Subject: Plate stacker for our readers, about 400 a year

Hello,

We sell microplate readers and washers. Our customers' technicians still change plates by hand, which ties up a person for an afternoon. We need a motorised two-stack microplate stacker: one stack of fresh plates and one of finished ones, serving the instrument in front of it without help.

It handles unlidded ANSI/SLAS plates, 127.76 x 85.48 x 14.35 mm and up to 100 g filled. Each stack must take at least 25. Our trays have their floor 85 to 105 mm above the bench. They leave 8 mm free beside the plate's long sides and 4 mm below its edge. Some take the plate with a long side towards the stacker, others with a short side. A plate should reach the tray within 40 s of the command.

Bench space is 520 x 200 mm when it is idle, and 650 mm of height including any raised handle. One person must be able to carry it, so 12 kg at most. The stacks come off without tools, with no more than 10 N to unlock them, and a full one may weigh 4 kg. If the power fails, no plate may drop.

Our supply gives 24 V DC and 60 W through a 5.5 x 2.1 mm barrel plug. Commands come over RS-232 or USB. The outside is wiped with 70% ethanol, and a plate spilled inside must drain away from the electronics.

We are aiming at a factory cost of 2,800 euros. The maker is a small instrument builder with two fitters and hand tools, and there is 45,000 euros for tooling on the whole product.

Regards,
Product management, reader line

# The design

**What the loads say**

Twenty-five filled plates weigh 25 x 0.1 kg, so a lift raises about 25 N. Piled without nesting they stand 25 x 14.35 = 359 mm high. The forces are small. The hard parts are separating one plate from a pile, fitting two piles on a strip 200 mm wide, and holding everything when the power goes.

**Taking from the bottom**

The obvious layout is an arm that picks plates off the top of each pile. To reach the last plate it goes down 359 mm and up again, 718 mm in all. A screw fine enough to hold by itself moves about 20 mm/s, so that takes 36 s before the plate has started towards the reader. I take plates from below instead. A short lift under each stack lowers one plate onto a carrier, and the carrier runs out to the arm.

Side by side, two of my foot frames need 2 x 106 = 212 mm, which is over the limit. I put the stacks in line, 114 mm apart, so one straight carrier serves both. Its travel from the input stack to the gripper is 287 mm.

Everything hangs on an 8 mm milled deck, 120 mm above the bench. Two rails 46 mm high carry the magazines, so a plate on the carrier, with its top at 30.9 mm, passes beneath them.

**Letting go of one plate**

Each pile rests on four sprung dogs in the magazine's foot. The claws stand 125.6 mm apart, so each reaches 1.08 mm under a centred plate. They can't reach much further: the flange is only guaranteed to be 1.27 mm wide, and the claw must miss the body of the plate below. With the plate pushed to one end of the 128.4 mm throat, the grip at the other end falls to 0.76 mm, or to 0.26 mm if the plate is 0.5 mm short, as ANSI/SLAS allows.

The lift's four posts rise 53 mm through notches in the carrier, to 6 mm above the claws, and take the pile. The dogs swing out, the pile sinks by one plate, and the dogs spring in under the next flange. The posts go on down and leave the lowest plate in the nest. On the output side the lift pushes a plate up under the pile, the dogs swing out to let it through, and they close beneath it.

Something must open the dogs. A motor for each stack would be simple, but it adds a motor, a belt and a driver. The cost aim decides for a single motor. It turns two 8 mm shafts under the deck, and their cams raise push rods by 3 mm. The cams are cut so that a quarter turn one way opens the input dogs and a quarter turn the other way opens the output dogs.

**Holding without power**

Belt-driven lifts would be faster but would let the pile fall. I use Tr8x2 lead screws. Their thread rises at about 5 degrees, below the friction angle of brass on steel, about 8 degrees. At 0.6 A the lift motor gives half its 0.26 Nm. With the screw's efficiency taken low, at 30%, that is 2π x 0.13 x 0.3 / 0.002 = 122 N, nearly five times the load. Holding by thread and spring also keeps the current down, which the 60 W supply needs.

The arm uses the same screw and a ball rail behind the front cover. Its fingers are shut by springs and opened by a motor with a pinion and two racks. Each spring has a rate of 0.185 N/mm and is compressed 27 mm when shut, so it gives 5 N. Folded fingertips reach 3.5 mm under the plate's long sides, so the plate rests on steel ledges and doesn't hang by friction.

**Reaching the trays**

A fixed gripper would serve only one tray direction, so the arm has a wrist that turns 90 degrees. The gripper's motor stands on its centre, so the wrist axis sits 26 mm forward and 19 mm to the side. The price is that the two set-down points lie 46 mm apart, and the stacker is placed on the bench to suit the tray.

The arm can sink 90 mm, which brings the fingertips to a tray floor 74.5 mm above the bench. The upper limit comes from the carrier. Its underside is 134 mm above the bench, and a 14.35 mm plate may still lie in the tray below it, so the floor may be at most 119 mm up.

**Magazines that come off**

Each magazine has two folded aluminium walls, 2.5 mm thick, in a milled foot frame. Empty it weighs 1.1 kg. Moulded magazines over 400 mm long would use up much of the tooling money. Pointed pins centre each foot on the rails, and a slide on either side of the stacker catches a 4 mm stud on each magazine. Two 8 N spring washers hold each slide, so it moves at about 16 N x 2 faces x 0.18 = 6 N.

**How the pieces are made**

At 400 a year I spend tooling only where the shape needs it: three ABS covers, for the front, the rear and the arm. Each is shaped for a mould in two halves, with 1 degree of draft and no side cores.

- The deck, frames, carrier, arm and gripper body are milled from 6061 and anodised. They get round inside corners and holes for stock drills.
- The housing, magazine walls, lift forks and brackets are laser-cut and folded, each in one thickness with a bend radius equal to it. The handles are steel sheet.
- The dogs are milled and the fingers folded from stainless steel, because they touch plates and are wiped.
- The legs, spacers and wrist shaft are turned.

Motors, ball guides, belts, pulleys, bearings, sensors and screws are bought. The lift and arm motors come with their lead screws, so the fitters have no couplings to align. Each lift motor sits in wide holes and centres itself on its nut before it is tightened.

**Spills**

The push rods run in collared guides, which keep liquid out of their bores. The deck's windows let a spill through to six drain holes in the housing floor. The control board hangs on a folded shield whose flange covers its upper edge.

**Order of assembly**

The two lifts are built on their spine and screwed under the deck. Next come the carrier's rail and motor, push rods, cam unit, belt tensioner, belt and legs, then carrier, side rails, socket panel and tower walls. The gripper, wrist and arm are built aside and screwed to the arm lift. Board and wiring follow, then the housing and covers. The magazines drop in, and the lock slides are screwed on last, over their studs.

**Check against the brief**

- Plate size: met. The magazine's throat is 128.4 x 86.6 mm and the carrier's nest 128.4 x 86.2 mm. The largest plate that the standard allows, 128.26 x 85.98 mm, goes in with 0.14 mm to spare, so both lengths need a closer tolerance than that on their drawings.
- 25 plates a stack: met. There are 406 mm above the claws, enough for 28 plates that don't nest.
- Tray floors at 85 to 105 mm: met, with a range of 74.5 to 119 mm.
- Room at the tray: met. The open fingers need 6.8 mm beside the plate and 2 mm below it. That leaves 1.2 mm a side, so the stacker must be set to the tray at least that closely.
- Both plate directions: met, by the 90 degree wrist.
- 40 s to the tray: to be tested. Lift and arm screws travel about 240 mm, or 12 s at 20 mm/s; carrier, wrist, cams and pauses come on top.
- 520 x 200 mm: met, at 469 x 178 mm with the arm parked.
- 650 mm high: met, at 584 mm, or 617 mm with a handle raised.
- 12 kg: met, at 10.3 kg.
- Full magazine, 4 kg: open. With 25 plates it weighs 1.1 + 2.5 = 3.6 kg, but 28 fit, which makes 3.9 kg, and plates that nest would add more. It needs a fill mark at 25 plates, which isn't in the model yet.
- Removal without tools: met. Each slide is pushed 12 mm by hand, and the magazine lifts off its pins.
- Unlocking under 10 N: to be tested; I expect 6 N.
- No dropped plate: missed. Springs, screws or the nest hold every plate, but the claws' 0.26 mm on the shortest plate is the weakest hold in the machine. At the opposite end the claw then reaches 1.40 mm, so it would press on the body of a plate with the narrowest flange. Lengthening the claws of these dogs won't do. A claw's tip stands 11.2 mm inside its pivot and 7 mm above it, so the pile drives it inwards with 11.2 / 7 = 1.6 times the load it carries, and it would pinch the plate that should go down. Still to be worked out is a claw that reaches further, yields to the plate below without being driven in by the pile, and opens with the push rods' 3 mm. Before release it must hold a full pile of the shortest plates in a trial. The model doesn't have these claws yet; it still has the swinging dogs.
- 24 V and 60 W: the socket fits; the power, estimated at 40 W, is to be tested.
- RS-232 and USB: both sockets are there and wired; the commands are to be tested.
- Ethanol wiping: to be tested on the painted covers.
- Spills: to be tested. Nothing is sealed.
- 2,800 euros and 45,000 euros of tooling: not costed. The pieces, the fitters' hours and the moulds must be priced before release. The single cam motor and the limit of three moulds serve both aims.

One inconvenience remains. The locks are on both long sides, and opening them frees both magazines at once, so the user needs to reach round the stacker.

design.py (build123d, millimetres) builds the pieces and their assembly, and ends with product, the parts list, where each made piece names the folder of its shop programs. Its other words: bodies: what moves as one, the first standing still; joins: how the copies of a body hold; joints: a tree, each at 0 in the pose drawn; stops: copies that meet at the end of a range; couples: gears, screws, belts and cables; followers: pushed along until they touch; springs: their two ends; order: each copy with the way it comes from, and how far; show: about six seconds of the product at work; carries: the load of its use; yearly: how many are made in a year; spec: the ratings, loads, sizes and flows of such a product; harnesses: wires and cables with their ends, holds and runs, cut to length; tolerances: datums, sizes and fits that matter, by piece. Part 1 of 3:

FILE: design.py
"""Motorised two-stack microplate stacker with a turning wrist."""
from math import acos, asin, cos, degrees, pi, radians, tan

from build123d import *


PLATE_W, PLATE_L, PLATE_H, FLANGE_H = 85.48, 127.76, 14.35, 2.41  # ANSI/SLAS 1 to 3
CORE = {2.5: 2.05, 3: 2.5, 4: 3.3}  # tap drills
NEMA = {17: (42, 31, 3), 11: (28, 23, 2.5)}  # body, hole spacing, thread
PILOT_D, MOTOR_L, FLAT_MOTOR_L, WRIST_MOTOR_L, MOTOR_TAP = 22, 34, 20, 32, 4.5
SHAFTS = {"Carrier": 24, "Cam": 18, "Gripper": 11, "Wrist": 21}
LEAD_D, LEAD, NUT_PCD, NUT_FLANGE, NUT_L, LIFT_SCREW_L, ARM_SCREW_L = 8, 2, 16, 3.5, 10, 70, 135  # Tr8 x 2
SMALL, LARGE, PULLEY_L, BELT_AT, BELT_W, BELT_T = 16, 24, 15, 7.5, 6, 1.2  # GT2 teeth and sizes
# Ball guides: rail width, height, hole pitch, screw, grip; block width, length, height, holes across, along, deep
MGN9, MGN12, MGW12 = (9, 6.5, 20, 3, 3, 20, 29, 10, 15, 10, 3), (12, 8, 25, 3, 3.5, 27, 35, 13, 20, 15, 3.5), (24, 8.5, 40, 4, 4, 40, 46, 14, 28, 15, 3.6)
PRESS = 0.02  # a dowel's hole is reamed this much under
CLINCH = {3: 4.2, 4: 7.1}  # shanks of self-clinching standoffs
LEAD_IN, EYE_L = 30, 36  # slope of the plates' lead-ins from upright; length of an optical sensor

# Body. Heights count from the deck's top face.
DECK_Z, DECK_T, DECK_Y, DECK_FRONT, DECK_REAR, NOSE_X = 120, 8, 80, -138, 180, -174
FOOT_H, SHEET, HOUSING_Y, HOUSING_FRONT, HOUSING_STEP, HOUSING_REAR, STEP_Z = 7, 1.5, 81.5, -140, 159, 183, -50
FLOOR_Z, HOUSING_TOP, SERVICE_SCREWS = FOOT_H - DECK_Z, -0.5, [(x, 73) for x in (-100, 10, 120)]
LEG_D, LEG_L = 12, -DECK_T - FLOOR_Z - SHEET
LEGS = [(x, y) for x in (-120, 143) for y in (-60, 60)]
DRAINS = [(x, y) for x in (-97, 0, 97) for y in (-40, 40)]  # in the floor, under the deck's windows
BAY, WALL_T, SIDE_Y, SIDE_H, STACK_X = 116, 6, 77, 46, 57
SIDE_SCREWS, WALL_SCREWS, SCANNER_HOLES = (-70, 70), (8, 26), [(-107, 17), (-85, 17)]
TOWER_H, COVER_Y, COVER_T, DRAFT, DOOR_Y, DOOR_H = 215, 85.5, 3, 1, 70, 32.5
FRONT_BOSSES = [(y, z) for y in (-73, 73) for z in (115, 204)]
REAR_BOSSES = FRONT_BOSSES + [(0, 204)]
REAR_DEPTH, BUMP_DEPTH, BUMP_H, CAPS, CAP_HOLE, PILLAR_L = 49, 68, 62, [(34, 21), (34, 46)], 16, 30
STRIP_W, STRIP_L, STRIP_T, STRIP_Y, STRIP_Z = 15, 174, 0.5, 42, 122
STACK_EYE_Y, STACK_EYE_Z, PLATE_SENSOR, WIRE_WAY_X, WIRE_WAY_Y = 26, 53, (-130, -40), -126, 68
LOCK_L, LOCK_T, LOCK_Z, LOCK_TRAVEL, LOCK_SPAN, LOCK_WEB, WAVE_H = 162, 7.5, 31, 12, 127, 3.8, 0.7

# Magazine. Heights count from the foot frame's underside.
SHAFT_W, SHAFT_L, CHANNEL_T, CHANNEL_H, CHANNEL_LIP = 87.8, 129, 2.5, 402, 14
THROAT_W, THROAT_L = 86.6, 128.4  # narrower than the walls and chamfered both ways, so that no edge catches a plate
CHANNEL_X, CHANNEL_Y = SHAFT_W / 2 + CHANNEL_T, SHAFT_L / 2 + CHANNEL_T
FRAME_W, FRAME_H, CHANNEL_Z, FRAME_SCREWS, FRAME_SCREW_Z = 106, 28, 16, (-36, 0, 36), 22
SIGHT_W, SIGHT_L, SIGHT_Z, SIGHT_PITCH = 10, 52, 206, 102
STUD_X, STUD_Z, LOCATOR_X, LOCATOR_SEAT = 5, 4, -6, 10
HANDLE_Z, HANDLE_W, HANDLE_T, HANDLE_REACH, STRAP_Y, STRAP_SCREW_Y = 385, 16, 2, 66, 51, 58
STRAP_SCREWS = [(s * STRAP_SCREW_Y, HANDLE_Z - HANDLE_W) for s in (-1, 1)]
LOCK_X = STUD_X + LOCK_TRAVEL
LOCK_SCREWS = [LOCK_X - LOCK_TRAVEL / 2 + s * LOCK_SPAN / 2 for s in (-1, 1)]
DOG_X, DOG_Y, DOG_Z, DOG_W, CLAW_IN, CLAW_H, POCKET_H, DOG_SWING = 22, 74, 5, 18, 11.2, 7, 20, 23
DOG_SEAT, DOG_BACK, DOG_SPRING_Z, DOG_SPRING_D, DOG_WIRE, DOG_PIN_L, DOG_PIN_SEAT = -3.5, 4.3, 8, 4, 0.4, 35, 3.02

# Dog release: cam shafts under the deck raise four push rods under each stack
PUSH_X, PUSH_D, PUSH_L, PUSH_HEAD, PUSH_TRAVEL = 16, 4, 63, 3, 3.3
CAM_D, CAM_Y, CAM_FLAT, CAM_L, CAM_FRONT, CAM_REAR, CAM_TURN = 8, 70, 1, 11, -114.5, 136, 90
CAM_Z = SIDE_H - 1 - PUSH_L - CAM_FLAT  # at rest the rods end 1 under the magazine
GUIDE_D, GUIDE_H, GUIDE_HOLE, GUIDE_SEAT, GUIDE_BORE = 7.6, 8, 6, 6.06, 4.1
GUIDE_Z = CAM_Z + CAM_FLAT + PUSH_HEAD + PUSH_TRAVEL
HANGER_X, HANGER_TAPS, BUSH_RIM, CAM_PLAY, FLAG_X, FLAG_Y = 110, (-57, -20, 57), 1, 0.3, 128, 1.5
HANGER_SCREWS = [(s * (HANGER_X - WALL_T / 2), y) for s in (-1, 1) for y in HANGER_TAPS]
CAM_MOTOR_Z, CAM_STAND, CAM_T, CAM_SCREWS, CAM_SENSOR = -62.5, 19, 2, [(-12, 40), (12, 40)], (132.5, CAM_Y)

# Lifts
LIFT_STROKE, FORK_T, POST_X, POST_Y, POST_W, POST_H = 53, 3, 43, 40, 10, 75
FORK_Z = -DECK_T - LIFT_STROKE - FORK_T
SPINE_T, SPINE_Y, SHELF_Z, SHELF_T, LIFT_RAIL_L, LIFT_BLOCK_Z, LIFT_SENSOR_X, LIFT_STOP_Y, KNEE_T = 12, 28, -69, 6, 85, -20.5, 87, 7, 7.5
LIFT_RAIL_Z = FORK_Z + LIFT_BLOCK_Z - MGN9[6] / 2

# Carrier
GRIP_X, RAIL_X, RAIL_Y, RAIL_L, BLOCK_X = -230, -5.5, 11, 335, 81
CARRIER_TRAVEL, OVERRUN, CARRIER_Z, CARRIER_T, NEST_FLOOR = STACK_X - GRIP_X, 1, MGW12[7], 5, 2.5
NEST_W, NEST_L = 86.2, 128.4  # SBS nest
DRIVE_X, IDLER_X, BELT_Y, BELT_Z, TENSION_Y, TENSION_GAP, TENSION_T, POST_D = 160, -167, -20, 2, 4, 7, 5, 10
COIL_R, COIL_WIRE, COIL_PITCH, COIL_LEGS = 6, 1.6, 1.8, (23, 16)
COIL_LEAN = degrees(asin((COIL_R + (POST_D + COIL_WIRE) / 2) / (TENSION_Y - BELT_Y)))
COIL_TURNS = 2.25 + COIL_LEAN / 360
COIL_PIN = (IDLER_X + 14, TENSION_Y + COIL_R + COIL_WIRE / 2 + 1.5)
CLAMP_X, CLAMP_Y, CLAMP_H, CLAMP_SCREWS, CARRIER_PIN, CARRIER_SENSOR = 83, BELT_Y - 5.45, 12.5, [(-6, -4.5), (6, -4.5)], (102, 34.5), (149, 27.5)
CLAMP_L, SLIT_H, TOOTH_D = 24, BELT_W + 0.7, 1.2
CLAMP_TEETH = [(x, BELT_T / 2 + 0.2) for x in range(1 - CLAMP_L // 2, CLAMP_L // 2, 2)]  # GT2
CARRIER_STOPS = [(GRIP_X + CARRIER_PIN[0] - 4 - OVERRUN, CARRIER_PIN[1]), (STACK_X + CARRIER_PIN[0] + 4 + OVERRUN, CARRIER_PIN[1])]

# Arm. Lengths count from the wrist, heights from the arm's underside.
WRIST_X, WRIST_Y, ARM_Z, ARM_T, ARM_W, ARM_UP, ARM_DOWN, WRIST_TURN, WRIST_OVER = -256, 19, 125, 12, 22, 2, 90, 90, 2
SCREW_X, CARRIAGE_L, CARRIAGE_H, ARM_RAIL_L, MOUNT_T, MOUNT_SCREWS, ARM_SENSOR_Y = -147, 24, 23, 130, 8, (-8, 26), 27
ARM_BLOCK_Z = ARM_Z + ARM_T + CARRIAGE_H / 2
MOUNT_Z = ARM_BLOCK_Z + MGN12[6] / 2 + ARM_UP
ARM_STOP = (-10, ARM_BLOCK_Z - MGN12[6] / 2 - ARM_DOWN - 1.5)
WRIST_MOTOR_Y, WRIST_MOTOR_Z, SPACER_D, SPACER_T, WRIST_D, WRIST_SEAT, WRIST_BORE, WRIST_L = -7.9, 5, 10.5, 0.8, 8, 8.04, 4.5, 43
STOP_R, STOP_D, STOP_SEAT = 46, 5, 5.03
WRIST_SENSOR, BELT_TAKE_UP, CHEEK_H = (22, -12), 0.7, 4
BEARING_SEAT, LOOSE_SEAT, BEARING_W, BEARING_RIM, BEARING_FLOAT = 15.99, 16.02, 5, 1.1, 0.3  # F688: the upper one is pressed in; the lower one slides to its place in retaining compound
SLEEVE_L = ARM_T - 2 * (BEARING_W - BEARING_RIM) + BEARING_FLOAT
HOOD_Y, HOOD_Z, HOOD_T, HOOD_H, NECK_H, HOOD_SCREWS = 36.5, -14, 2.5, 60, 41, [(30, 0), (62, -7), (62, 7)]

# Gripper. Heights count from the top of its base.
GRIP_Z, GRIP_L, GRIP_W, GRIP_T, YOKE_H, YOKE_T, YOKE_X, SKIN = 78, 74, 66, 12, 29, 6, 32.5, 1
YOKE_SCREWS, SKIN_SIDE_Z, SKIN_END_Z = [(x, y) for x in (-YOKE_X, YOKE_X) for y in (-14, 14)], 5.5, 12
JAW_T, JAW_TRAVEL, FINGER_H, FINGER_TOP, FINGER_GAP, FINGER_TIP, FINGER_SCREW_Y = 5, 6.5, 29.5, 5.5, 46, 4.5, 12
MODULE, TEETH, BACKLASH, PINION_W, RACK_D, RACK_SEAT, RACK_Y, RACK_L, RACK_GAPS = 0.5, 18, 0.05, 7, 5.95, 3.51, 7, 48, range(-6, 3)
ROD_Y, ROD_L, JAW_SPRING_L, JAW_SPRING_D, JAW_WIRE, PINION_BORE, PINION_FLAT = -25, 40, 20, 6, 0.5, 5.03, 2.02

# Electrics
BOARD_L, BOARD_H, BOARD_T, BOARD_Z, SHIELD_Y, STANDOFF_L, SHIELD_SCREWS = 200, 76, 1.6, -61, 49, 6, [(-57, 59.5), (57, 59.5)]
BOARD_SCREWS = [(x, y) for x in (-95, 0, 95) for y in (-33, 33)]
HEADERS = {"J1": (-90, -16, 90), "J2": (-23, 30, 0), "J3": (-50, 30, 180), "J4": (-79, 30, 180), "J5": (-57, -30, 0), "J6": (57, -30, 0),
           "J7": (90, 16, 90), "J8": (90, -10, 90), "J9": (76, -31, 0)}
PANEL_X, PANEL_Z, PANEL_NEAR, PANEL_FAR, PANEL_SCREWS = 170.5, STEP_Z + 2.5, -79.5, 75, (-70, 65)
JACK_Y, USB_Y, SERIAL_Y, SOCKET_SPAN, SWITCH_Z, PLUG_COLLAR, PLUG_L = -68, -8, 30, 25, 20, 14, 38
PILLAR_Y = (USB_Y + SERIAL_Y) / 2
LOOP_Y, LOOP_Z, SADDLE_EAR = 63, 90, 8  # the fixed end of the arm's wire loop

CUT = Mode.SUBTRACT
X, Y, Z = Vector(1, 0, 0), Vector(0, 1, 0), Vector(0, 0, 1)
SIDES, ORIGIN = (-1, 1), [(0, 0, 0)]


def outline(*corners, mode=Mode.ADD):
    """A polygon in the open sketch; a corner's third number is its radius."""
    anticlockwise = sum(a[0] * b[1] - a[1] * b[0] for a, b in zip(corners, corners[1:] + corners[:1])) > 0
    face = Face(Wire.make_polygon([c[:2] for c in corners[::1 if anticlockwise else -1]]))
    for x, y, r in (c for c in corners if c[2:] and c[2]):
        face = face.fillet_2d(r, [face.vertices().sort_by_distance((x, y, 0))[0]])
    add(face, mode=mode)


def rect(x0, x1, y0, y1, r=0, mode=Mode.ADD):
    outline((x0, y0, r), (x1, y0, r), (x1, y1, r), (x0, y1, r), mode=mode)


def mirrored(*half, flip=(1, -1)):
    """Corners, followed by their mirror images."""
    return [*half, *[(c[0] * flip[0], c[1] * flip[1], *c[2:]) for c in half[::-1]]]


def folded(t, *path):
    """The section of a sheet that lies left of a square-cornered path, bent at a radius of one thickness."""
    left = [(Vector(b) - Vector(a)).normalized().rotate(Axis.Z, 90) * t for a, b in zip(path, path[1:])]
    near, far = [], []
    for (x, y), a, b in zip(path, [Vector()] + left, left + [Vector()]):
        radii = {1: (2 * t, t), 0: (0, 0), -1: (t, 2 * t)}[round(a.cross(b).Z / t ** 2)]
        near.append((x, y, radii[0]))
        far.append((x + (a + b).X, y + (a + b).Y, radii[1]))
    outline(*near, *far[::-1])


def grid(dx, dy, x=0, y=0):
    return [(x + i * dx / 2, y + j * dy / 2) for i in SIDES for j in SIDES]


def level(points, z):
    return [(x, y, z) for x, y in points]


def spots(points, way):
    """Places whose -z points along the way that a drill or screw goes in."""
    return [Location(Plane(p, z_dir=-way)) for p in points]


def disc(d, z0, z1, mode=Mode.ADD):
    with Locations((0, 0, (z0 + z1) / 2)):
        Cylinder(d / 2, abs(z1 - z0), mode=mode)


def holes(points, way, d, depth, counterbore=None, sink=0):
    with Locations(*spots(points, way)):
        disc(d, -depth, 0, CUT)
        if counterbore:
            disc(counterbore[0], -counterbore[1], 0, CUT)
        if sink:
            Cone(d / 2, sink / 2, (sink - d) / 2, align=(Align.CENTER, Align.CENTER, Align.MAX), mode=CUT)


def tapped(points, way, m, depth):
    """Blind threads, with the tap drill's run-out."""
    holes(points, way, CORE[m], depth + m / 2, (m, depth))


def lead_in(face, width):
    """Chamfers the mouth of the opening in this face."""
    chamfer(face.inner_wires()[0].edges(), width, width / tan(radians(LEAD_IN)), reference=face)


def motor_holes(size, x=0, y=0):
    return grid(NEMA[size][1], NEMA[size][1], x, y)


def rail_holes(guide, length, middle=0):
    count = (length - 10) // guide[2] + 1
    return [middle + (k - (count - 1) / 2) * guide[2] for k in range(count)]


def pulley_r(teeth):
    return round(teeth / pi - 0.25, 2)


RAIL_SCREWS = [(x, RAIL_Y) for x in rail_holes(MGW12, RAIL_L, RAIL_X)[1::2]]
LIFT_RAIL_SCREWS = rail_holes(MGN9, LIFT_RAIL_L, LIFT_RAIL_Z + LIFT_RAIL_L / 2)[::3]
ARM_RAIL_SCREWS = rail_holes(MGN12, ARM_RAIL_L, MOUNT_Z - ARM_RAIL_L / 2)[::2]
PUSH_RODS = [(stack * STACK_X + side * s * PUSH_X, side * CAM_Y) for stack in (1, -1) for side in (1, -1) for s in SIDES]


# Body

def make_deck():
    with BuildPart() as deck:
        with BuildSketch():
            outline(*mirrored((DECK_FRONT, -WIRE_WAY_Y, 3), (WIRE_WAY_X, -WIRE_WAY_Y, 4.5), (WIRE_WAY_X, -DECK_Y, 2), (DECK_REAR, -DECK_Y, 3)),
                    (DECK_FRONT, RAIL_Y + 14, 4.5), (NOSE_X, RAIL_Y + 14, 5), (NOSE_X, RAIL_Y - 14, 5), (DECK_FRONT, RAIL_Y - 14, 4.5))
            with GridLocations(2 * STACK_X, 0, 2, 1), GridLocations(80, 2 * POST_Y, 2, 2):
                RectangleRounded(18, 16, 4.5, mode=CUT)
            with Locations((DRIVE_X, BELT_Y), (132, 46)):  # motor pilot and cable way
                Circle(PILOT_D / 2 + 0.25, mode=CUT)
        extrude(amount=-DECK_T)
        with BuildSketch(Plane.XY.offset(-DECK_T)), GridLocations(2 * STACK_X, 0, 2, 1):  # blind, so that the deck roofs the lead screws
            SlotOverall(22, 13)
        extrude(amount=4.5, mode=CUT)
        holes(LEGS + [(0, s * SPINE_Y) for s in SIDES], -Z, 4.5, DECK_T, (8, 4))
        holes(motor_holes(17, DRIVE_X, BELT_Y) + [(PANEL_X, y) for y in PANEL_SCREWS] + HANGER_SCREWS, -Z, 3.4, DECK_T, (6.5, 4))
        holes(PUSH_RODS, -Z, GUIDE_HOLE, DECK_T)
        holes([(x, s * SIDE_Y) for x in SIDE_SCREWS for s in SIDES], -Z, 3.4, DECK_T)
        holes(RAIL_SCREWS + [(IDLER_X, TENSION_Y)], -Z, 4, DECK_T)
        holes(SHIELD_SCREWS + [(PANEL_X, PILLAR_Y)], -Z, 3, DECK_T)
        holes(CARRIER_STOPS, -Z, 4 - PRESS, DECK_T)
        holes([CARRIER_SENSOR, CAM_SENSOR, PLATE_SENSOR], -Z, 5, DECK_T)
        holes([COIL_PIN], -Z, 3 - PRESS, DECK_T)
    return deck.part


def make_leg():
    with BuildPart() as leg:
        disc(LEG_D, 0, LEG_L)
        chamfer(leg.edges().filter_by(GeomType.CIRCLE), 0.5)
        tapped(ORIGIN, Z, 4, 11)
        tapped([(0, 0, LEG_L)], -Z, 4, 11)
    return leg.part


def housing_side(low):
    with BuildSketch() as side:
        outline((HOUSING_FRONT, low), (HOUSING_STEP, low), (HOUSING_STEP, STEP_Z, SHEET), (HOUSING_REAR, STEP_Z, 3), (HOUSING_REAR, HOUSING_TOP),
                *mirrored((BAY - 0.5, HOUSING_TOP), (BAY - 0.5, SIDE_H, 1), flip=(-1, 1)), (HOUSING_FRONT, HOUSING_TOP))
        with Locations(SCANNER_HOLES + [(x, LOCK_Z) for x in LOCK_SCREWS]):
            Circle(3, mode=CUT)
    return side.sketch


def make_housing():
    top, relief, inner = HOUSING_TOP, 4, HOUSING_Y - SHEET
    with BuildPart() as housing:
        with BuildSketch(Plane.XZ):
            folded(SHEET, (HOUSING_FRONT, top), (HOUSING_FRONT, FLOOR_Z), (HOUSING_STEP, FLOOR_Z), (HOUSING_STEP, STEP_Z), (HOUSING_REAR, STEP_Z), (HOUSING_REAR, top))
        extrude(amount=inner - 0.4, both=True)
        with Locations([(x, -HOUSING_Y, FLOOR_Z) for x in (HOUSING_FRONT, HOUSING_STEP)]):
            Box(2 * relief, 2 * relief, 2 * relief, mode=CUT)
        low = FLOOR_Z + relief
        with BuildSketch(Plane.YZ.offset(HOUSING_FRONT + relief)):
            folded(SHEET, (-HOUSING_Y, low), (-HOUSING_Y, FLOOR_Z), (0, FLOOR_Z))
        extrude(amount=HOUSING_STEP - HOUSING_FRONT - 2 * relief)
        with BuildSketch(Plane.XZ.offset(inner)):
            add(housing_side(low))
        extrude(amount=SHEET)
        holes(level(LEGS + DRAINS, FLOOR_Z), Z, 4.8, SHEET)
        holes(level(SERVICE_SCREWS, FLOOR_Z), Z, 3.8, SHEET)
        with BuildSketch(Plane.YZ.offset(HOUSING_FRONT)):
            rect(RAIL_Y - 19, RAIL_Y + 19, -DECK_T - 0.5, 5, 1)
        extrude(amount=SHEET, mode=CUT)
        with BuildSketch(Plane.XY.offset(STEP_Z)):
            for y, length in ((JACK_Y, 13.5), (PILLAR_Y, 72)):
                rect(PANEL_X - 6.75, PANEL_X + 6.75, y - length / 2, y + length / 2, 1)
        extrude(amount=SHEET, mode=CUT)
    return housing.part


def make_service_panel():  # the far side, over the board and the switch
    low = FLOOR_Z + 3 * SHEET
    with BuildPart() as panel:
        with BuildSketch(Plane.XZ.offset(-HOUSING_Y)):
            add(housing_side(low + 1))
            with Locations((PANEL_X, PANEL_Z + SWITCH_Z)):
                RectangleRounded(17, 25, 2, mode=CUT)
        extrude(amount=SHEET)
        with BuildSketch(Plane.YZ.offset(HOUSING_FRONT + 4)):
            folded(SHEET, (HOUSING_Y - 15, FLOOR_Z + SHEET), (HOUSING_Y, FLOOR_Z + SHEET), (HOUSING_Y, low + 2))
        extrude(amount=HOUSING_STEP - HOUSING_FRONT - 8)
        holes(level(SERVICE_SCREWS, FLOOR_Z + SHEET), Z, 4.2, SHEET)
    return panel.part


def make_side_rail():
    with BuildPart() as rail:
        with BuildSketch():
            Rectangle(2 * BAY, WALL_T)
        extrude(amount=SIDE_H)
        holes([(x, -WALL_T / 2, LOCK_Z) for x in LOCK_SCREWS], Y, 3, WALL_T)
        holes([(x, -WALL_T / 2, z) for x, z in SCANNER_HOLES], Y, 4, WALL_T)
        holes([(s * STACK_X + LOCATOR_X, 0, SIDE_H) for s in SIDES], -Z, 2.8, LOCATOR_SEAT + 2, (3 - PRESS, LOCATOR_SEAT))
        tapped([(x, 0) for x in SIDE_SCREWS], Z, 3, 8)
        for s in SIDES:
            tapped([(s * BAY, 0, z) for z in WALL_SCREWS], X * -s, 3, 10)
    return rail.part


def tower_wall(side, bosses):
    """What both walls share: the carrier's door, the magazine sensor's thread and the screw holes."""
    y, top = COVER_Y - COVER_T - 0.5, TOWER_H - COVER_T - 0.5
    with BuildPart() as wall:
        with BuildSketch(Plane.YZ):
            outline(*mirrored((y, top, 2), (y, 0), (DOOR_Y, 0), (DOOR_Y, 23, 4.5), (63, DOOR_H, 4.5), flip=(-1, 1)))
        extrude(amount=side * WALL_T)
        holes([(0, side * STACK_EYE_Y, STACK_EYE_Z)], X * side, 5, WALL_T)
        holes([(0, s * SIDE_Y, z) for s in SIDES for z in WALL_SCREWS], X * side, 3.4, WALL_T)
        holes([(0, y, z) for y, z in bosses], X * side, 3.4, WALL_T, sink=6.7)
    return wall.part


def make_front_wall():
    with BuildPart() as wall:
        add(tower_wall(-1, FRONT_BOSSES))
        holes([(0, 0, z) for z in ARM_RAIL_SCREWS] + [(0, LOOP_Y, LOOP_Z - SADDLE_EAR)], -X, 3, WALL_T)
        holes([(0, y, MOUNT_Z + MOUNT_T / 2) for y in MOUNT_SCREWS], -X, 3.4, WALL_T, sink=6.7)
        holes([(0, *ARM_STOP)], -X, 3 - PRESS, WALL_T)
    return wall.part


def make_rear_wall():
    return tower_wall(1, REAR_BOSSES)


def make_glide_strip():
    with BuildPart() as strip:
        with BuildSketch(Plane.YZ):
            RectangleRounded(STRIP_W, STRIP_L, 2)
        extrude(amount=STRIP_T)
    return strip.part


SLOPE = tan(radians(DRAFT))


def front_shape(inset=0):
    """The front cover's skin, or its room: two flat shoulders and a crown."""
    with BuildPart() as shape:
        with BuildSketch(Plane.XY.offset(-5)):
            half = [(-34.5, 62, 30), (-33, COVER_Y - 33 * SLOPE, 4), (10, COVER_Y + 10 * SLOPE)]
            outline(*mirrored(*half), (-77.5, 0, 90))
            if inset:
                offset(amount=-inset)
        extrude(amount=TOWER_H + 10)
        with BuildSketch(Plane.XZ):
            outline((0, -inset), (0, TOWER_H - inset), (-70, TOWER_H - inset - 70 * SLOPE), (-70, 70 * SLOPE - inset))
        extrude(amount=100, both=True, mode=Mode.INTERSECT)
        fillet([e for e in shape.faces().sort_by(Axis.Z)[-1].edges() if e.center().X < -1], 0.5 if inset else 2)
    return shape.part


def rear_shape(inset=0):
    """The rear cover's skin, or its room: a tower with a step over the carrier's pulley."""
    depth, bump, top, y = REAR_DEPTH - inset, BUMP_DEPTH - inset, TOWER_H - inset, COVER_Y - inset
    with BuildPart() as shape:
        with BuildSketch(Plane.XZ):
            outline((0, -inset), (bump, bump * SLOPE - inset), (bump, BUMP_H - inset - (bump - depth) * SLOPE), (depth, BUMP_H - inset), (depth, top - depth * SLOPE), (0, top))
        extrude(amount=100, both=True)
        with BuildSketch(Plane.XY.offset(-5)):
            outline(*mirrored((0, y), (80, y - 80 * SLOPE)))
        extrude(amount=TOWER_H + 10, mode=Mode.INTERSECT)
        fillet([e for e in shape.edges() if e.center().X > 1 and e.center().Z > 5], 0.5 if inset else 2)
    return shape.part


def insert_bosses(side, points, start, length):
    """Cored bosses for M3 inserts, on the inside of the cover's face."""
    for y, z in points:
        foot = Plane((side * start, y, z), z_dir=X * side)
        extrude(Face(Wire.make_circle(4, foot)), length + 1.5, taper=-0.6)
        holes([foot.origin], X * side, 4, 5)
        extrude(Face(Wire.make_circle(1.95, foot)), length, taper=0.6, mode=CUT)


def make_front_cover():
    with BuildPart() as cover:
        add(front_shape())
        add(front_shape(COVER_T), mode=CUT)
        with BuildSketch(Plane.YZ.offset(-28)):
            outline(*mirrored((DOOR_Y, -5), (DOOR_Y, DOOR_H + 0.5, 3), (15.5, DOOR_H + 0.5, 2), (15.5, 156, 3), flip=(-1, 1)))
        extrude(amount=32, dir=-X, taper=DRAFT, mode=CUT)
        insert_bosses(-1, FRONT_BOSSES, WALL_T, 25)
    return cover.part


def make_rear_cover(drilled=True):
    with BuildPart() as cover:
        add(rear_shape())
        add(rear_shape(COVER_T), mode=CUT)
        insert_bosses(1, REAR_BOSSES, WALL_T + PILLAR_L, REAR_DEPTH - COVER_T - WALL_T - PILLAR_L)
        if drilled:
            holes(level(CAPS, TOWER_H), -Z, CAP_HOLE, COVER_T + 2)
    return cover.part


def make_lock_slide():
    top, stud = 24, SIDE_H + STUD_Z - LOCK_Z
    with BuildPart() as slide:
        with BuildSketch(Plane.XZ):
            outline(*mirrored((LOCK_L / 2, -11, 4), (LOCK_L / 2, top, 5), (21, top, 4), (17, 11.5, 3.5), flip=(-1, 1)))
        extrude(amount=LOCK_T)
        front = slide.faces().sort_by(Axis.Y)[0]
        chamfer(front.edges(), 0.7, 0.7 / tan(radians(LEAD_IN)), reference=front)
        for start, width in ((0, 4.2), (LOCK_WEB, 10)):
            with BuildSketch(Plane.XZ.offset(start)), GridLocations(LOCK_SPAN, 0, 2, 1):
                SlotOverall(LOCK_TRAVEL + round(width), width)
            extrude(amount=LOCK_T, mode=CUT)
        with BuildSketch(Plane.XZ), GridLocations(2 * STACK_X, 0, 2, 1):  # a stud drops in from above and is caught in the groove
            rect(-LOCK_TRAVEL - 3, LOCK_TRAVEL + 3, stud - 2.7, stud + 2.3, 2.2)
            rect(-4, 4, stud, top + 1)
        extrude(amount=4.5, mode=CUT)
    return slide.part


# Magazine

def make_foot_frame():
    with BuildPart() as frame:
        with BuildSketch():
            outline(*mirrored((FRAME_W / 2, DECK_Y, 1), (5 - FRAME_W / 2, DECK_Y), (-FRAME_W / 2, DECK_Y - 2.5)))
            RectangleRounded(THROAT_W, THROAT_L, 2.2, mode=CUT)
        extrude(amount=FRAME_H)
        lead_in(frame.faces().sort_by(Axis.Z)[0], 1.5)
        with BuildSketch(Plane.XY.offset(CHANNEL_Z)):
            RectangleRounded(2 * CHANNEL_X + 0.6, 2 * CHANNEL_Y, 4.5)
        extrude(amount=FRAME_H, mode=CUT)
        lead_in(frame.faces().filter_by(Axis.Z).sort_by(Axis.Z)[1], 1)
        with BuildSketch(), GridLocations(2 * DOG_X, 0, 2, 1):  # the dogs' pockets
            RectangleRounded(DOG_W + 0.4, 2 * (DOG_Y + DOG_BACK), 2.1)
        extrude(amount=POCKET_H, mode=CUT)
        with BuildSketch(), GridLocations(0, 2 * POST_Y, 1, 2):  # ways for the lift posts
            RectangleRounded(2 * POST_X + 4, 10, 3.1)
        extrude(amount=CHANNEL_Z, mode=CUT)
        holes([(LOCATOR_X, s * SIDE_Y) for s in SIDES], Z, 3.3, 10, sink=5)
        for s in SIDES:
            holes([(x, s * DECK_Y, FRAME_SCREW_Z) for x in FRAME_SCREWS], Y * -s, 4.5, DECK_Y - CHANNEL_Y, (8, 3.5))
            holes([(STUD_X, s * DECK_Y, STUD_Z)], Y * -s, 3.8, 12, (4 - PRESS, 10.5))
            holes([(s * FRAME_W / 2, y * DOG_Y, DOG_Z) for y in SIDES], X * -s, DOG_PIN_SEAT, FRAME_W / 2 - DOG_X, (4, 6.5))  # a set screw shuts each pivot pin in
    return frame.part


def make_magazine_wall():
    with BuildPart() as wall:
        with BuildSketch():
            folded(CHANNEL_T, (-CHANNEL_X, CHANNEL_LIP), (-CHANNEL_X, 0), (CHANNEL_X, 0), (CHANNEL_X, CHANNEL_LIP))
        extrude(amount=CHANNEL_H)
        fillet(wall.edges().filter_by(Axis.X).group_by(Axis.Y)[-1].group_by(Axis.Z)[-1], 7)
        with BuildSketch(Plane.XZ), Locations((0, SIGHT_Z - CHANNEL_Z)), GridLocations(0, SIGHT_PITCH, 1, 3):
            SlotOverall(SIGHT_L, SIGHT_W, rotation=90)
        extrude(amount=-CHANNEL_T, mode=CUT)
        holes([(x, CHANNEL_T, FRAME_SCREW_Z - CHANNEL_Z) for x in FRAME_SCREWS], -Y, CLINCH[3], CHANNEL_T, sink=7)
        holes([(0, 0, HANDLE_Z - CHANNEL_Z)], Y, CLINCH[4], CHANNEL_T)
        holes([(-CHANNEL_X, CHANNEL_Y - STRAP_SCREW_Y, HANDLE_Z - HANDLE_W - CHANNEL_Z)], X, CLINCH[3], 2 * CHANNEL_X)
    return wall.part


def make_tie_strap():
    with BuildPart() as strap:
        with BuildSketch():
            folded(HANDLE_T, *mirrored((0, 1 - CHANNEL_Y), (0, HANDLE_T - STRAP_Y), (CHANNEL_X - HANDLE_REACH + HANDLE_T, HANDLE_T - STRAP_Y)))
        extrude(amount=HANDLE_W / 2, both=True)
        holes([(0, s * STRAP_SCREW_Y) for s in SIDES], -X, 4.8, HANDLE_T)
    return strap.part


def make_handle():
    y = CHANNEL_Y + 0.4 + HANDLE_T
    with BuildPart() as handle:
        with BuildSketch():
            folded(HANDLE_T, *mirrored((10, y), (-HANDLE_REACH, y)))
        extrude(amount=HANDLE_W / 2, both=True)
        fillet(handle.edges().filter_by(Axis.Y).group_by(Axis.X)[-1], 7)
        holes([(0, -y)], Y, CLINCH[4] + 0.4, 2 * y)
        holes([(-HANDLE_REACH, *p) for p in grid(85, HANDLE_W + 1)], X, 2.5, HANDLE_T)  # nicks in the edges
    return handle.part


def make_dog():  # it lies wholly inside the foot frame: its horn stops on the wall's back, and a rod lifts its toe
    horn, back = CHANNEL_Y - DOG_Y, -1.5
    with BuildPart() as dog:
        with BuildSketch(Plane.YZ):
            outline((-CLAW_IN, CLAW_H), (-CLAW_IN, CLAW_H - 0.6), (-5, -4.9, 1.5), (2.7, -1.6, 2), (2.7, 1.5, 2), (back, 3.8, 3.1), (back, 11, 1),
                    (-5, 13, 1), (horn, 13, 0.5), (horn, CLAW_H, 3.1))
        extrude(amount=DOG_W / 2, both=True)
        holes([(-DOG_W / 2, 0)], X, 3.03, DOG_W)
        holes([(0, back, DOG_SPRING_Z)], -Y, DOG_SPRING_D + 0.5, back - DOG_SEAT)
    return dog.part


def tube(d, bore, length):
    with BuildPart() as ring:
        disc(d, 0, length)
        disc(bore, 0, length, CUT)
    return ring.part


def make_dog_spring():
    return tube(DOG_SPRING_D, DOG_SPRING_D - 2 * DOG_WIRE, DOG_BACK - DOG_SEAT)


# Cams and lifts

def make_cam_shaft():  # turned one way it opens the input dogs, the other way the output dogs
    with BuildPart() as shaft:
        with Locations(Plane.YZ):
            disc(CAM_D, CAM_FRONT, CAM_REAR)
        chamfer(shaft.edges().filter_by(GeomType.CIRCLE), 0.5)
        with Locations(Plane.YZ.offset(-HANGER_X - BUSH_RIM - 0.8)):
            add(tube(CAM_D + 1, 6, 0.8), mode=CUT)  # DIN 6799 groove
        with BuildSketch(Plane.XY.offset(CAM_FLAT)), GridLocations(2 * STACK_X, 0, 2, 1), GridLocations(2 * PUSH_X, 0, 2, 1):
            Rectangle(CAM_L, CAM_D)
        extrude(amount=CAM_D, mode=CUT)
        with BuildSketch(), Locations([(s * STACK_X, s * (CAM_FLAT + CAM_D / 2)) for s in SIDES]), GridLocations(2 * PUSH_X, 0, 2, 1):
            Rectangle(CAM_L, CAM_D)
        extrude(amount=CAM_D, both=True, mode=CUT)
        with BuildSketch():
            rect(HANGER_X + 8, CAM_REAR, -CAM_D, 1 - CAM_D / 2)  # flat for the set screw
            rect(FLAG_X, CAM_REAR, -CAM_D, FLAG_Y)  # the flag trips the sensor 7 degrees from home; the rods reach the dogs at 24
        extrude(amount=CAM_D, both=True, mode=CUT)
    return shaft.part


def make_cam_hanger():
    with BuildPart() as hanger:
        with BuildSketch(Plane.YZ):
            rect(1 - DECK_Y, DECK_Y - 1, CAM_Z - 10, -DECK_T, 2)
        extrude(amount=-WALL_T)
        holes([(0, s * CAM_Y, CAM_Z) for s in SIDES], -X, 10, WALL_T)
        holes([(0, y, CAM_MOTOR_Z + z) for y, z in CAM_SCREWS], -X, 3, WALL_T)
        tapped([(-WALL_T / 2, y, -DECK_T) for y in HANGER_TAPS], -Z, 3, 8)
    return hanger.part


def make_rod_guide():  # its collar keeps spills out of the bore
    with BuildPart() as guide:
        disc(GUIDE_D, 0, GUIDE_H)
        disc(GUIDE_SEAT, GUIDE_Z, 0)
        chamfer(guide.edges().sort_by(Axis.Z)[0], 0.4)
        Hole(GUIDE_BORE / 2)
    return guide.part


def make_cam_bracket():
    with BuildPart() as bracket:
        with BuildSketch(Plane.XZ):
            folded(CAM_T, (CAM_STAND, -21), (CAM_STAND, 30), (CAM_T, 30), (CAM_T, 48))
        extrude(amount=21, both=True)
        with BuildSketch(Plane.YZ):
            Circle(PILOT_D / 2 + 0.25)
            with Locations(motor_holes(17)):
                Circle(1.7)
            with Locations(CAM_SCREWS):
                SlotOverall(6, 3.4, rotation=90)
        extrude(amount=CAM_STAND, mode=CUT)
    return bracket.part


def make_lift_spine():
    with BuildPart() as spine:
        with BuildSketch(Plane.YZ):
            outline(*mirrored((35, -DECK_T), (35, SHELF_Z), (12, SHELF_Z, 4.5), (12, LIFT_RAIL_Z - 7, 2), flip=(-1, 1)))
        extrude(amount=SPINE_T / 2, both=True)
        holes([(-SPINE_T / 2, 0, z) for z in LIFT_RAIL_SCREWS], X, 3, SPINE_T)
        holes([(-SPINE_T / 2, LIFT_STOP_Y, LIFT_RAIL_Z - 2)], X, 4 - PRESS, SPINE_T)
        tapped([(0, s * SPINE_Y, -DECK_T) for s in SIDES], -Z, 4, 11)
        tapped([(0, s * SPINE_Y, SHELF_Z) for s in SIDES], Z, 4, 11)
    return spine.part


def make_motor_shelf():  # wide holes let each motor centre itself on its nut before it is screwed tight
    with BuildPart() as shelf:
        with BuildSketch():
            RectangleRounded(2 * LIFT_SENSOR_X + 18, 80, 4)
            RectangleRounded(56, 35, 3, mode=CUT)
        extrude(amount=-SHELF_T)
        for s in SIDES:
            holes([(s * STACK_X, 0)], -Z, PILOT_D + 1.5, SHELF_T)
            holes(motor_holes(17, s * STACK_X), -Z, 4.2, SHELF_T)
            holes([(0, s * SPINE_Y)], -Z, 4.5, SHELF_T)
            holes([(s * LIFT_SENSOR_X, 0)], -Z, 5, SHELF_T)
    return shelf.part


KNEE_X = SPINE_T / 2 + MGN9[7] - STACK_X
KNEE_SCREWS = [(KNEE_X + KNEE_T / 2, s * 9) for s in SIDES]
FORK_SCREWS = [(KNEE_X + KNEE_T, y, z) for y, z in grid(*MGN9[8:10], y=LIFT_BLOCK_Z)]
NUT_SCREWS = [(s * NUT_PCD / 2, 0) for s in SIDES]


def make_lift_fork():
    y = POST_Y + FORK_T / 2
    with BuildPart() as fork:
        with BuildSketch(Plane.YZ):
            folded(FORK_T, (-y, POST_H), (-y, 0), (y, 0), (y, POST_H))
        extrude(amount=POST_X, both=True)
        with BuildSketch(), GridLocations(0, 2 * y, 1, 2):
            RectangleRounded(2 * (POST_X - POST_W), 20, 2)
        extrude(amount=POST_H, mode=CUT)
        holes(level(KNEE_SCREWS, FORK_T), -Z, 3.4, FORK_T, sink=6.7)
        holes(ORIGIN, Z, 10.6, FORK_T)
        holes(NUT_SCREWS, Z, 3, FORK_T)
        holes(motor_holes(17), Z, 8.5, FORK_T)  # ways to the motor's screws
    return fork.part


def make_fork_knee():  # its milled faces hold the fork square to the guide
    with BuildPart() as knee:
        with BuildSketch(Plane.YZ.offset(KNEE_X)):
            rect(-14, 14, LIFT_BLOCK_Z - 10, 0, 1)
        extrude(amount=KNEE_T)
        holes(FORK_SCREWS, -X, 3.4, KNEE_T)
        tapped(KNEE_SCREWS, -Z, 3, 8)
    return knee.part


# Carrier

CARRIER_SCREWS = grid(MGW12[9], MGW12[8], BLOCK_X, RAIL_Y)
CLAMP_HOLES = [(CLAMP_X + x, CLAMP_Y + y) for x, y in CLAMP_SCREWS]


def make_carrier():  # its tail rides on the block, so that the nest reaches out past the rail's end
    with BuildPart() as carrier:
        with BuildSketch():
            RectangleRounded(NEST_W + 6, NEST_L + 6, 2)
            outline((0, -21), (58, -21, 3.5), (58, -35, 3), (94, -35, 3), (94, -9, 3.5), (107, -9, 3), (107, 39, 3), (58, 39, 3), (58, 21, 3.5), (0, 21))
        extrude(amount=CARRIER_T)
        with BuildSketch(Plane.XY.offset(NEST_FLOOR)):
            RectangleRounded(NEST_W, NEST_L, 1.6)
        extrude(amount=CARRIER_T, mode=CUT)
        lead_in(carrier.faces().sort_by(Axis.Z)[-1], 1.1)
        with BuildSketch(), GridLocations(82, 67, 2, 2):  # ways for the lift posts and the fingertips
            RectangleRounded(20, 25, 3.5)
        extrude(amount=CARRIER_T, mode=CUT)
        holes(CARRIER_SCREWS + CLAMP_HOLES + [(0, -36), (0, 36)], Z, 3.4, CARRIER_T)
        holes([CARRIER_PIN], Z, 4 - PRESS, CARRIER_T)
    return carrier.part


CLAMP_GRUBS = [(x, -BELT_T / 2 - SKIN - 6, BELT_Z + BELT_W / 2 - CARRIER_Z) for x, _ in CLAMP_SCREWS]


def make_belt_clamp():  # a pad holds six teeth of each belt end in the slit's grooves
    with BuildPart() as clamp:
        with BuildSketch():
            rect(-CLAMP_L / 2, CLAMP_L / 2, -8, 4, 1)
        extrude(amount=-CLAMP_H)
        with BuildSketch(Plane.XY.offset(-CLAMP_H)):
            rect(-CLAMP_L, CLAMP_L, BELT_T / 2 - 2.6, BELT_T / 2)
            with Locations(CLAMP_TEETH):
                Circle(TOOTH_D / 2)
        extrude(amount=SLIT_H, mode=CUT)
        holes([(x, -8, z) for x, _, z in CLAMP_GRUBS], Y, 3, 7)
        tapped(CLAMP_SCREWS, -Z, 3, 4)
    return clamp.part


def make_clamp_pad():
    with BuildPart() as pad:
        with BuildSketch(Plane.XZ):
            RectangleRounded(CLAMP_L, BELT_W, 1)
        extrude(amount=SKIN)
    return pad.part


def make_tension_arm():  # its spring sets the belt's tension, then the pivot screw clamps it
    reach = BELT_Y - TENSION_Y
    with BuildPart() as arm:
        with BuildSketch(Plane.XY.offset(-TENSION_GAP)):
            rect(-6.5, 6.5, reach - 6, 6, 4)
        extrude(amount=-TENSION_T)
        disc(9, -TENSION_GAP, 0)
        with Locations((0, reach)):
            disc(POST_D, -TENSION_GAP, DECK_T + 0.5)
        holes(ORIGIN, -Z, 4.2, TENSION_GAP + TENSION_T)
        tapped([(0, reach, DECK_T + 0.5)], -Z, 3, 7)
    return arm.part


def make_tension_spring():
    coil = Helix(COIL_PITCH, COIL_PITCH * COIL_TURNS, COIL_R, lefthand=True)
    with BuildPart() as spring:
        with BuildSketch(Plane(coil @ 0, z_dir=coil % 0)):
            Circle(COIL_WIRE / 2)
        sweep(path=coil, is_frenet=True)
        for end, leg in zip(spring.faces().filter_by(GeomType.PLANE).sort_by(Axis.Z), COIL_LEGS):
            extrude(end, leg, dir=(end.normal_at().X, end.normal_at().Y, 0))
    return spring.part


# Arm and wrist

def make_motor_mount():
    wall = -BAY - WALL_T - SCREW_X
    with BuildPart() as mount:
        with BuildSketch():
            outline((wall, 33), (wall, -21), (-21, -21, 5), (-21, 21, 5), (-6, 33, 5))
            Circle(PILOT_D / 2 + 0.25, mode=CUT)
        extrude(amount=MOUNT_T)
        holes(motor_holes(17), Z, 3.4, MOUNT_T, (6, 4))
        holes([(0, ARM_SENSOR_Y)], Z, 5, MOUNT_T)
        tapped([(wall, y, MOUNT_T / 2) for y in MOUNT_SCREWS], -X, 3, 8)
    return mount.part


CARRIAGE_SCREWS = grid(*MGN12[8:10], y=CARRIAGE_H / 2)


def make_arm_carriage():  # the arm's root lies between its cheeks
    with BuildPart() as carriage:
        with BuildSketch(Plane.XY.offset(-CHEEK_H)):
            rect(-CARRIAGE_L / 2, CARRIAGE_L / 2, -15, ARM_SENSOR_Y + 3, 2)
        extrude(amount=CHEEK_H + CARRIAGE_H)
        with BuildSketch():
            Rectangle(CARRIAGE_L, ARM_W + 0.04)
        extrude(amount=-CHEEK_H, mode=CUT)
        holes(ORIGIN, Z, 10.5, CARRIAGE_H)
        tapped(NUT_SCREWS, Z, 3, 9)
        tapped(level(NUT_SCREWS, CARRIAGE_H), -Z, 3, 6)
        tapped([(0, ARM_SENSOR_Y + 3, CARRIAGE_H / 2 - SADDLE_EAR)], -Y, 3, 6.5)
        holes([(-CARRIAGE_L / 2, y, z) for y, z in CARRIAGE_SCREWS], X, 3.4, CARRIAGE_L, (6, CARRIAGE_L - 11))
    return carriage.part


def make_arm():
    root = SCREW_X - WRIST_X
    with BuildPart() as arm:
        with BuildSketch():
            outline(*mirrored((-22, 31.5, 7), (18, 31.5, 10), (42, ARM_W / 2, 10), (root + CARRIAGE_L / 2 - 0.5, ARM_W / 2, 2)))
        extrude(amount=ARM_T)
        with BuildSketch(Plane.XY.offset(WRIST_MOTOR_Z)), Locations((0, WRIST_MOTOR_Y)):
            RectangleRounded(30, 30, 4.2)
        extrude(amount=ARM_T, mode=CUT)
        with BuildSketch(), Locations((0, WRIST_MOTOR_Y)):  # the motor slides to tension the belt
            SlotCenterToCenter(2 * BELT_TAKE_UP, PILOT_D + 0.5, rotation=90)
            with Locations(motor_holes(11)):
                SlotCenterToCenter(2 * BELT_TAKE_UP, 2.9, rotation=90)
        extrude(amount=ARM_T, mode=CUT)
        holes([(0, WRIST_Y)], Z, BEARING_SEAT, ARM_T, (LOOSE_SEAT, BEARING_W))
        holes([WRIST_SENSOR], Z, 5, ARM_T)
        holes([(0, WRIST_Y - STOP_R)], Z, STOP_D, ARM_T)
        holes([(root, 0)], Z, 9, ARM_T)
        holes(HOOD_SCREWS, Z, 3, ARM_T)
        holes([(root + x, y) for x, y in NUT_SCREWS], Z, 3.4, ARM_T)
    return arm.part


def hood_shape(inset=0):
    """The arm cover's skin, or its room: a head that sweeps down and in to a neck."""
    with BuildPart() as shape:
        with BuildSketch():
            outline(*mirrored((-29, HOOD_Y, 11), (27, HOOD_Y, 24), (48, 16, 12), (78 + 3 * inset, 16)))
            if inset:
                offset(amount=-inset)
        extrude(amount=HOOD_H + 1)
        draft(shape.faces().filter_by(Axis.Z, reverse=True), Plane.XY, DRAFT)
        with BuildSketch(Plane.XZ):
            outline((-40, -9), (99, -9), (99, NECK_H), (21, NECK_H, 6), (19, HOOD_H, 9), (-40, HOOD_H))
            if inset:
                offset(amount=-inset)
        revolve(axis=Axis((-40, 0, 0), Z), mode=Mode.INTERSECT)
        flanks = [f for f in shape.faces() if abs(f.normal_at().Z) < 0.05 and f.normal_at().X < 0.99]
        rims = [e for f in flanks for e in f.edges() if e.bounding_box().min.Z > 1]
        fillet(rims, 5.5 - inset)
    return shape.part


def make_arm_cover():
    with BuildPart() as cover:
        add(hood_shape())
        add(hood_shape(HOOD_T), mode=CUT)
        with BuildSketch(Plane.YZ.offset(-20)):
            outline(*mirrored((32, -1), (27, 8, 5), flip=(-1, 1)))
        extrude(amount=-12, mode=CUT)
        with BuildSketch(Plane.XZ):
            outline((49, -1), (62, -1), (61.5, 6, 1), (49.5, 6, 1))
        extrude(amount=30, both=True, mode=CUT)
        with BuildSketch(Plane.XY.offset(ARM_T - HOOD_Z)), Locations(HOOD_SCREWS):
            Circle(3.4)
        extrude(amount=NECK_H - ARM_T + HOOD_Z - 1, taper=-DRAFT)
        holes(level(HOOD_SCREWS, NECK_H), -Z, 3.4, HOOD_T, sink=6.7)
        with BuildSketch(Plane.XY.offset(NECK_H - HOOD_T)), Locations(HOOD_SCREWS):
            Circle(1.7)
        extrude(amount=-15, taper=-0.6, mode=CUT)
    return cover.part


WRIST_PULLEY_Z = YOKE_T + SPACER_T


def make_wrist_shaft():
    with BuildPart() as shaft:
        disc(10, -1.5, 0)
        disc(WRIST_SEAT, 0, YOKE_T)
        disc(WRIST_D, YOKE_T, WRIST_L)
        chamfer(shaft.edges().sort_by(Axis.Z)[-1], 0.5)
        holes([(0, 0, WRIST_L)], -Z, WRIST_BORE, WRIST_L + 2)
        with BuildSketch(Plane.YZ.offset(3.5)):
            rect(-4, 4, WRIST_PULLEY_Z, WRIST_PULLEY_Z + 7)
        extrude(amount=1, mode=CUT)
    return shaft.part


def make_wrist_spacer():
    return tube(SPACER_D, WRIST_D + 0.1, SPACER_T)


def make_bearing_sleeve():  # the nut clamps the inner rings through it
    return tube(SPACER_D, WRIST_D + 0.1, SLEEVE_L)


STOP_PIN_L = ARM_Z + ARM_T - GRIP_Z - YOKE_H + 2.5


def make_wrist_stop():
    with BuildPart() as pin:
        disc(STOP_D, 0, STOP_PIN_L)
        disc(STOP_SEAT, STOP_PIN_L - ARM_T, STOP_PIN_L)
        ends = pin.edges().sort_by(Axis.Z)
        chamfer([ends[0], ends[-1]], 0.4)
    return pin.part


# Gripper

WRIST_FLAG = (WRIST_X - GRIP_X + WRIST_SENSOR[0], WRIST_SENSOR[1], YOKE_H)  # a screw head, under the sensor at home

def make_gripper_yoke():
    axis, end = (WRIST_X - GRIP_X, WRIST_Y), degrees(0.5 / STOP_R) - WRIST_OVER
    with BuildPart() as yoke:
        with BuildSketch():
            RectangleRounded(GRIP_L - 2 * SKIN, GRIP_W - 2 * SKIN, 1.2)
        extrude(amount=YOKE_H)
        with BuildSketch():
            Rectangle(2 * YOKE_X - 7, GRIP_W)
        extrude(amount=YOKE_H - YOKE_T, mode=CUT)
        holes([axis], Z, WRIST_D, YOKE_H, (10.5, YOKE_H - YOKE_T))
        with BuildSketch(Plane.XY.offset(YOKE_H)):  # the stop pin's track
            SlotArc(Edge.make_circle(STOP_R, Plane(axis), end - 90, WRIST_TURN - 90 - end), STOP_D + 1)
        extrude(amount=-3, mode=CUT)
        tapped(YOKE_SCREWS, Z, 3, 8)
        holes([WRIST_FLAG], -Z, 3, YOKE_T)
        for s in SIDES:
            holes([(s * (GRIP_L / 2 - SKIN), 0, SKIN_END_Z)], X * -s, 4, 7)
            tapped([(x * YOKE_X, s * (GRIP_W / 2 - SKIN), SKIN_SIDE_Z) for x in SIDES], Y * -s, 4, 6.5)
    return yoke.part


def make_gripper_base():
    with BuildPart() as base:
        with BuildSketch():
            RectangleRounded(GRIP_L, GRIP_W, 1)
        extrude(amount=-GRIP_T)
        holes(ORIGIN, -Z, 11, GRIP_T, (PILOT_D + 0.05, 2.2))
        holes(level(motor_holes(17), -GRIP_T), Z, 3.4, GRIP_T, (6.2, 2))
        holes(level(YOKE_SCREWS, -GRIP_T), Z, 3.4, GRIP_T, (6.2, 4))
        for s in SIDES:
            holes([(s * GRIP_L / 2, s * RACK_Y, -GRIP_T / 2)], X * -s, 5.8, RACK_L + 3, (6, RACK_L + 1))
            holes([(-s * GRIP_L / 2, s * ROD_Y, -GRIP_T / 2)], X * s, 4.1, GRIP_L, (7.5, GRIP_L - ROD_L + JAW_SPRING_L))
    return base.part


def make_gripper_cover():
    with BuildPart() as cover:
        with BuildSketch(Plane.XY.offset(0.3)):
            folded(SKIN, *mirrored((-GRIP_L / 2, -0.2), (-GRIP_L / 2, -GRIP_W / 2), flip=(-1, 1)))
        extrude(amount=YOKE_H - 0.3)
        holes([(-GRIP_L / 2, 0, SKIN_END_Z)], X, 4.5, GRIP_L)
        holes([(s * YOKE_X, -GRIP_W / 2, SKIN_SIDE_Z) for s in SIDES], Y, 4.5, SKIN)
    return cover.part


def make_jaw():
    with BuildPart() as jaw:
        with BuildSketch(Plane.YZ):
            rect(ROD_Y - 4, 17, -5, 5, 1)
        extrude(amount=JAW_T)
        holes([(0, s * FINGER_SCREW_Y) for s in SIDES], X, 4, JAW_T)
        holes([(0, ROD_Y)], X, 3, JAW_T)
        holes([(0, RACK_Y)], X, 3.5 - PRESS, JAW_T)
    return jaw.part


def make_finger():
    with BuildPart() as finger:
        with BuildSketch(Plane.XZ):
            folded(SKIN, (SKIN - FINGER_TIP, -FINGER_H), (SKIN, -FINGER_H), (SKIN, FINGER_TOP))
        extrude(amount=GRIP_W / 2, both=True)
        fillet(finger.edges().filter_by(Axis.X).group_by(Axis.Z)[-1], 9)
        with BuildSketch(Plane.YZ):
            rect(-FINGER_GAP / 2, FINGER_GAP / 2, -FINGER_H - 1, 6.5 - FINGER_H, 0.5)
        extrude(amount=FINGER_TIP, both=True, mode=CUT)
        holes([(0, s * FINGER_SCREW_Y) for s in SIDES], X, 4.5, SKIN)
    return finger.part


PITCH_R, FLANK = MODULE * TEETH / 2, radians(20)


def make_rack():
    line, half = PITCH_R - RACK_Y, pi * MODULE / 4 + BACKLASH / 2
    with BuildPart() as rack:
        with Locations(Plane.YZ):
            disc(RACK_D, -RACK_L, 0)
            disc(RACK_SEAT, 0, JAW_T - 0.3)
        ends = rack.edges().filter_by(GeomType.CIRCLE).sort_by(Axis.X)
        chamfer([ends[0], ends[-1]], 0.3)
        with BuildSketch(), Locations([((k + 0.5) * pi * MODULE - GRIP_L / 2, line) for k in RACK_GAPS]):
            outline(*mirrored(*[(half - y * tan(FLANK), y) for y in (-MODULE, 1.25 * MODULE)], flip=(-1, 1)))
        extrude(amount=RACK_D, both=True, mode=CUT)
    return rack.part


def make_pinion():
    base, tip, root = PITCH_R * cos(FLANK), PITCH_R + MODULE, PITCH_R - 1.25 * MODULE

    def flank(r, side):
        roll = acos(min(base / r, 1))
        angle = (pi * MODULE / 2 - BACKLASH) / (2 * PITCH_R) + tan(FLANK) - FLANK - tan(roll) + roll
        return (X * r).rotate(Axis.Z, side * degrees(angle))

    with BuildSketch() as tooth:
        with BuildLine():
            for s in SIDES:
                Spline([flank(base + (tip - base) * k / 4, s) for k in range(5)])
            Line(flank(tip, -1), flank(tip, 1))
            Polyline(flank(base, -1), flank(root - 0.2, -1), flank(root - 0.2, 1), flank(base, 1))
        make_face()
    with BuildPart() as pinion:
        with BuildSketch():
            Circle(root)
            with PolarLocations(0, TEETH):
                add(tooth.sketch)
        extrude(amount=PINION_W)
        with BuildSketch():  # the shaft's flat drives it, and retaining compound keeps it on
            Circle(PINION_BORE / 2)
            rect(PINION_FLAT, PINION_BORE, -PINION_BORE, PINION_BORE, mode=CUT)
        extrude(amount=PINION_W, mode=CUT)
    return pinion.part


def make_jaw_spring():
    return tube(JAW_SPRING_D, JAW_SPRING_D - 2 * JAW_WIRE, JAW_SPRING_L)


# Electrics

def make_board():
    with BuildPart() as board:
        with BuildSketch():
            Rectangle(BOARD_L, BOARD_H)
        extrude(amount=BOARD_T)
        holes(BOARD_SCREWS, Z, 3.2, BOARD_T)
    return board.part


def make_board_shield():  # carries the board and keeps drips off it
    with BuildPart() as shield:
        with BuildSketch(Plane.YZ):
            folded(SHEET, (16, -DECK_T - BOARD_Z), (0, -DECK_T - BOARD_Z), (0, -BOARD_H / 2 - 2))
        extrude(amount=BOARD_L / 2 + 2, both=True)
        holes([(x, 0, z) for x, z in BOARD_SCREWS], Y, 4.2, SHEET)
        holes([(x, y - SHIELD_Y, -DECK_T - BOARD_Z) for x, y in SHIELD_SCREWS], -Z, 3.6, SHEET)
    return shield.part


SOCKET_SCREWS = [(0, y + s * SOCKET_SPAN / 2) for y in (USB_Y, SERIAL_Y) for s in SIDES]
PANEL_H = -DECK_T - PANEL_Z
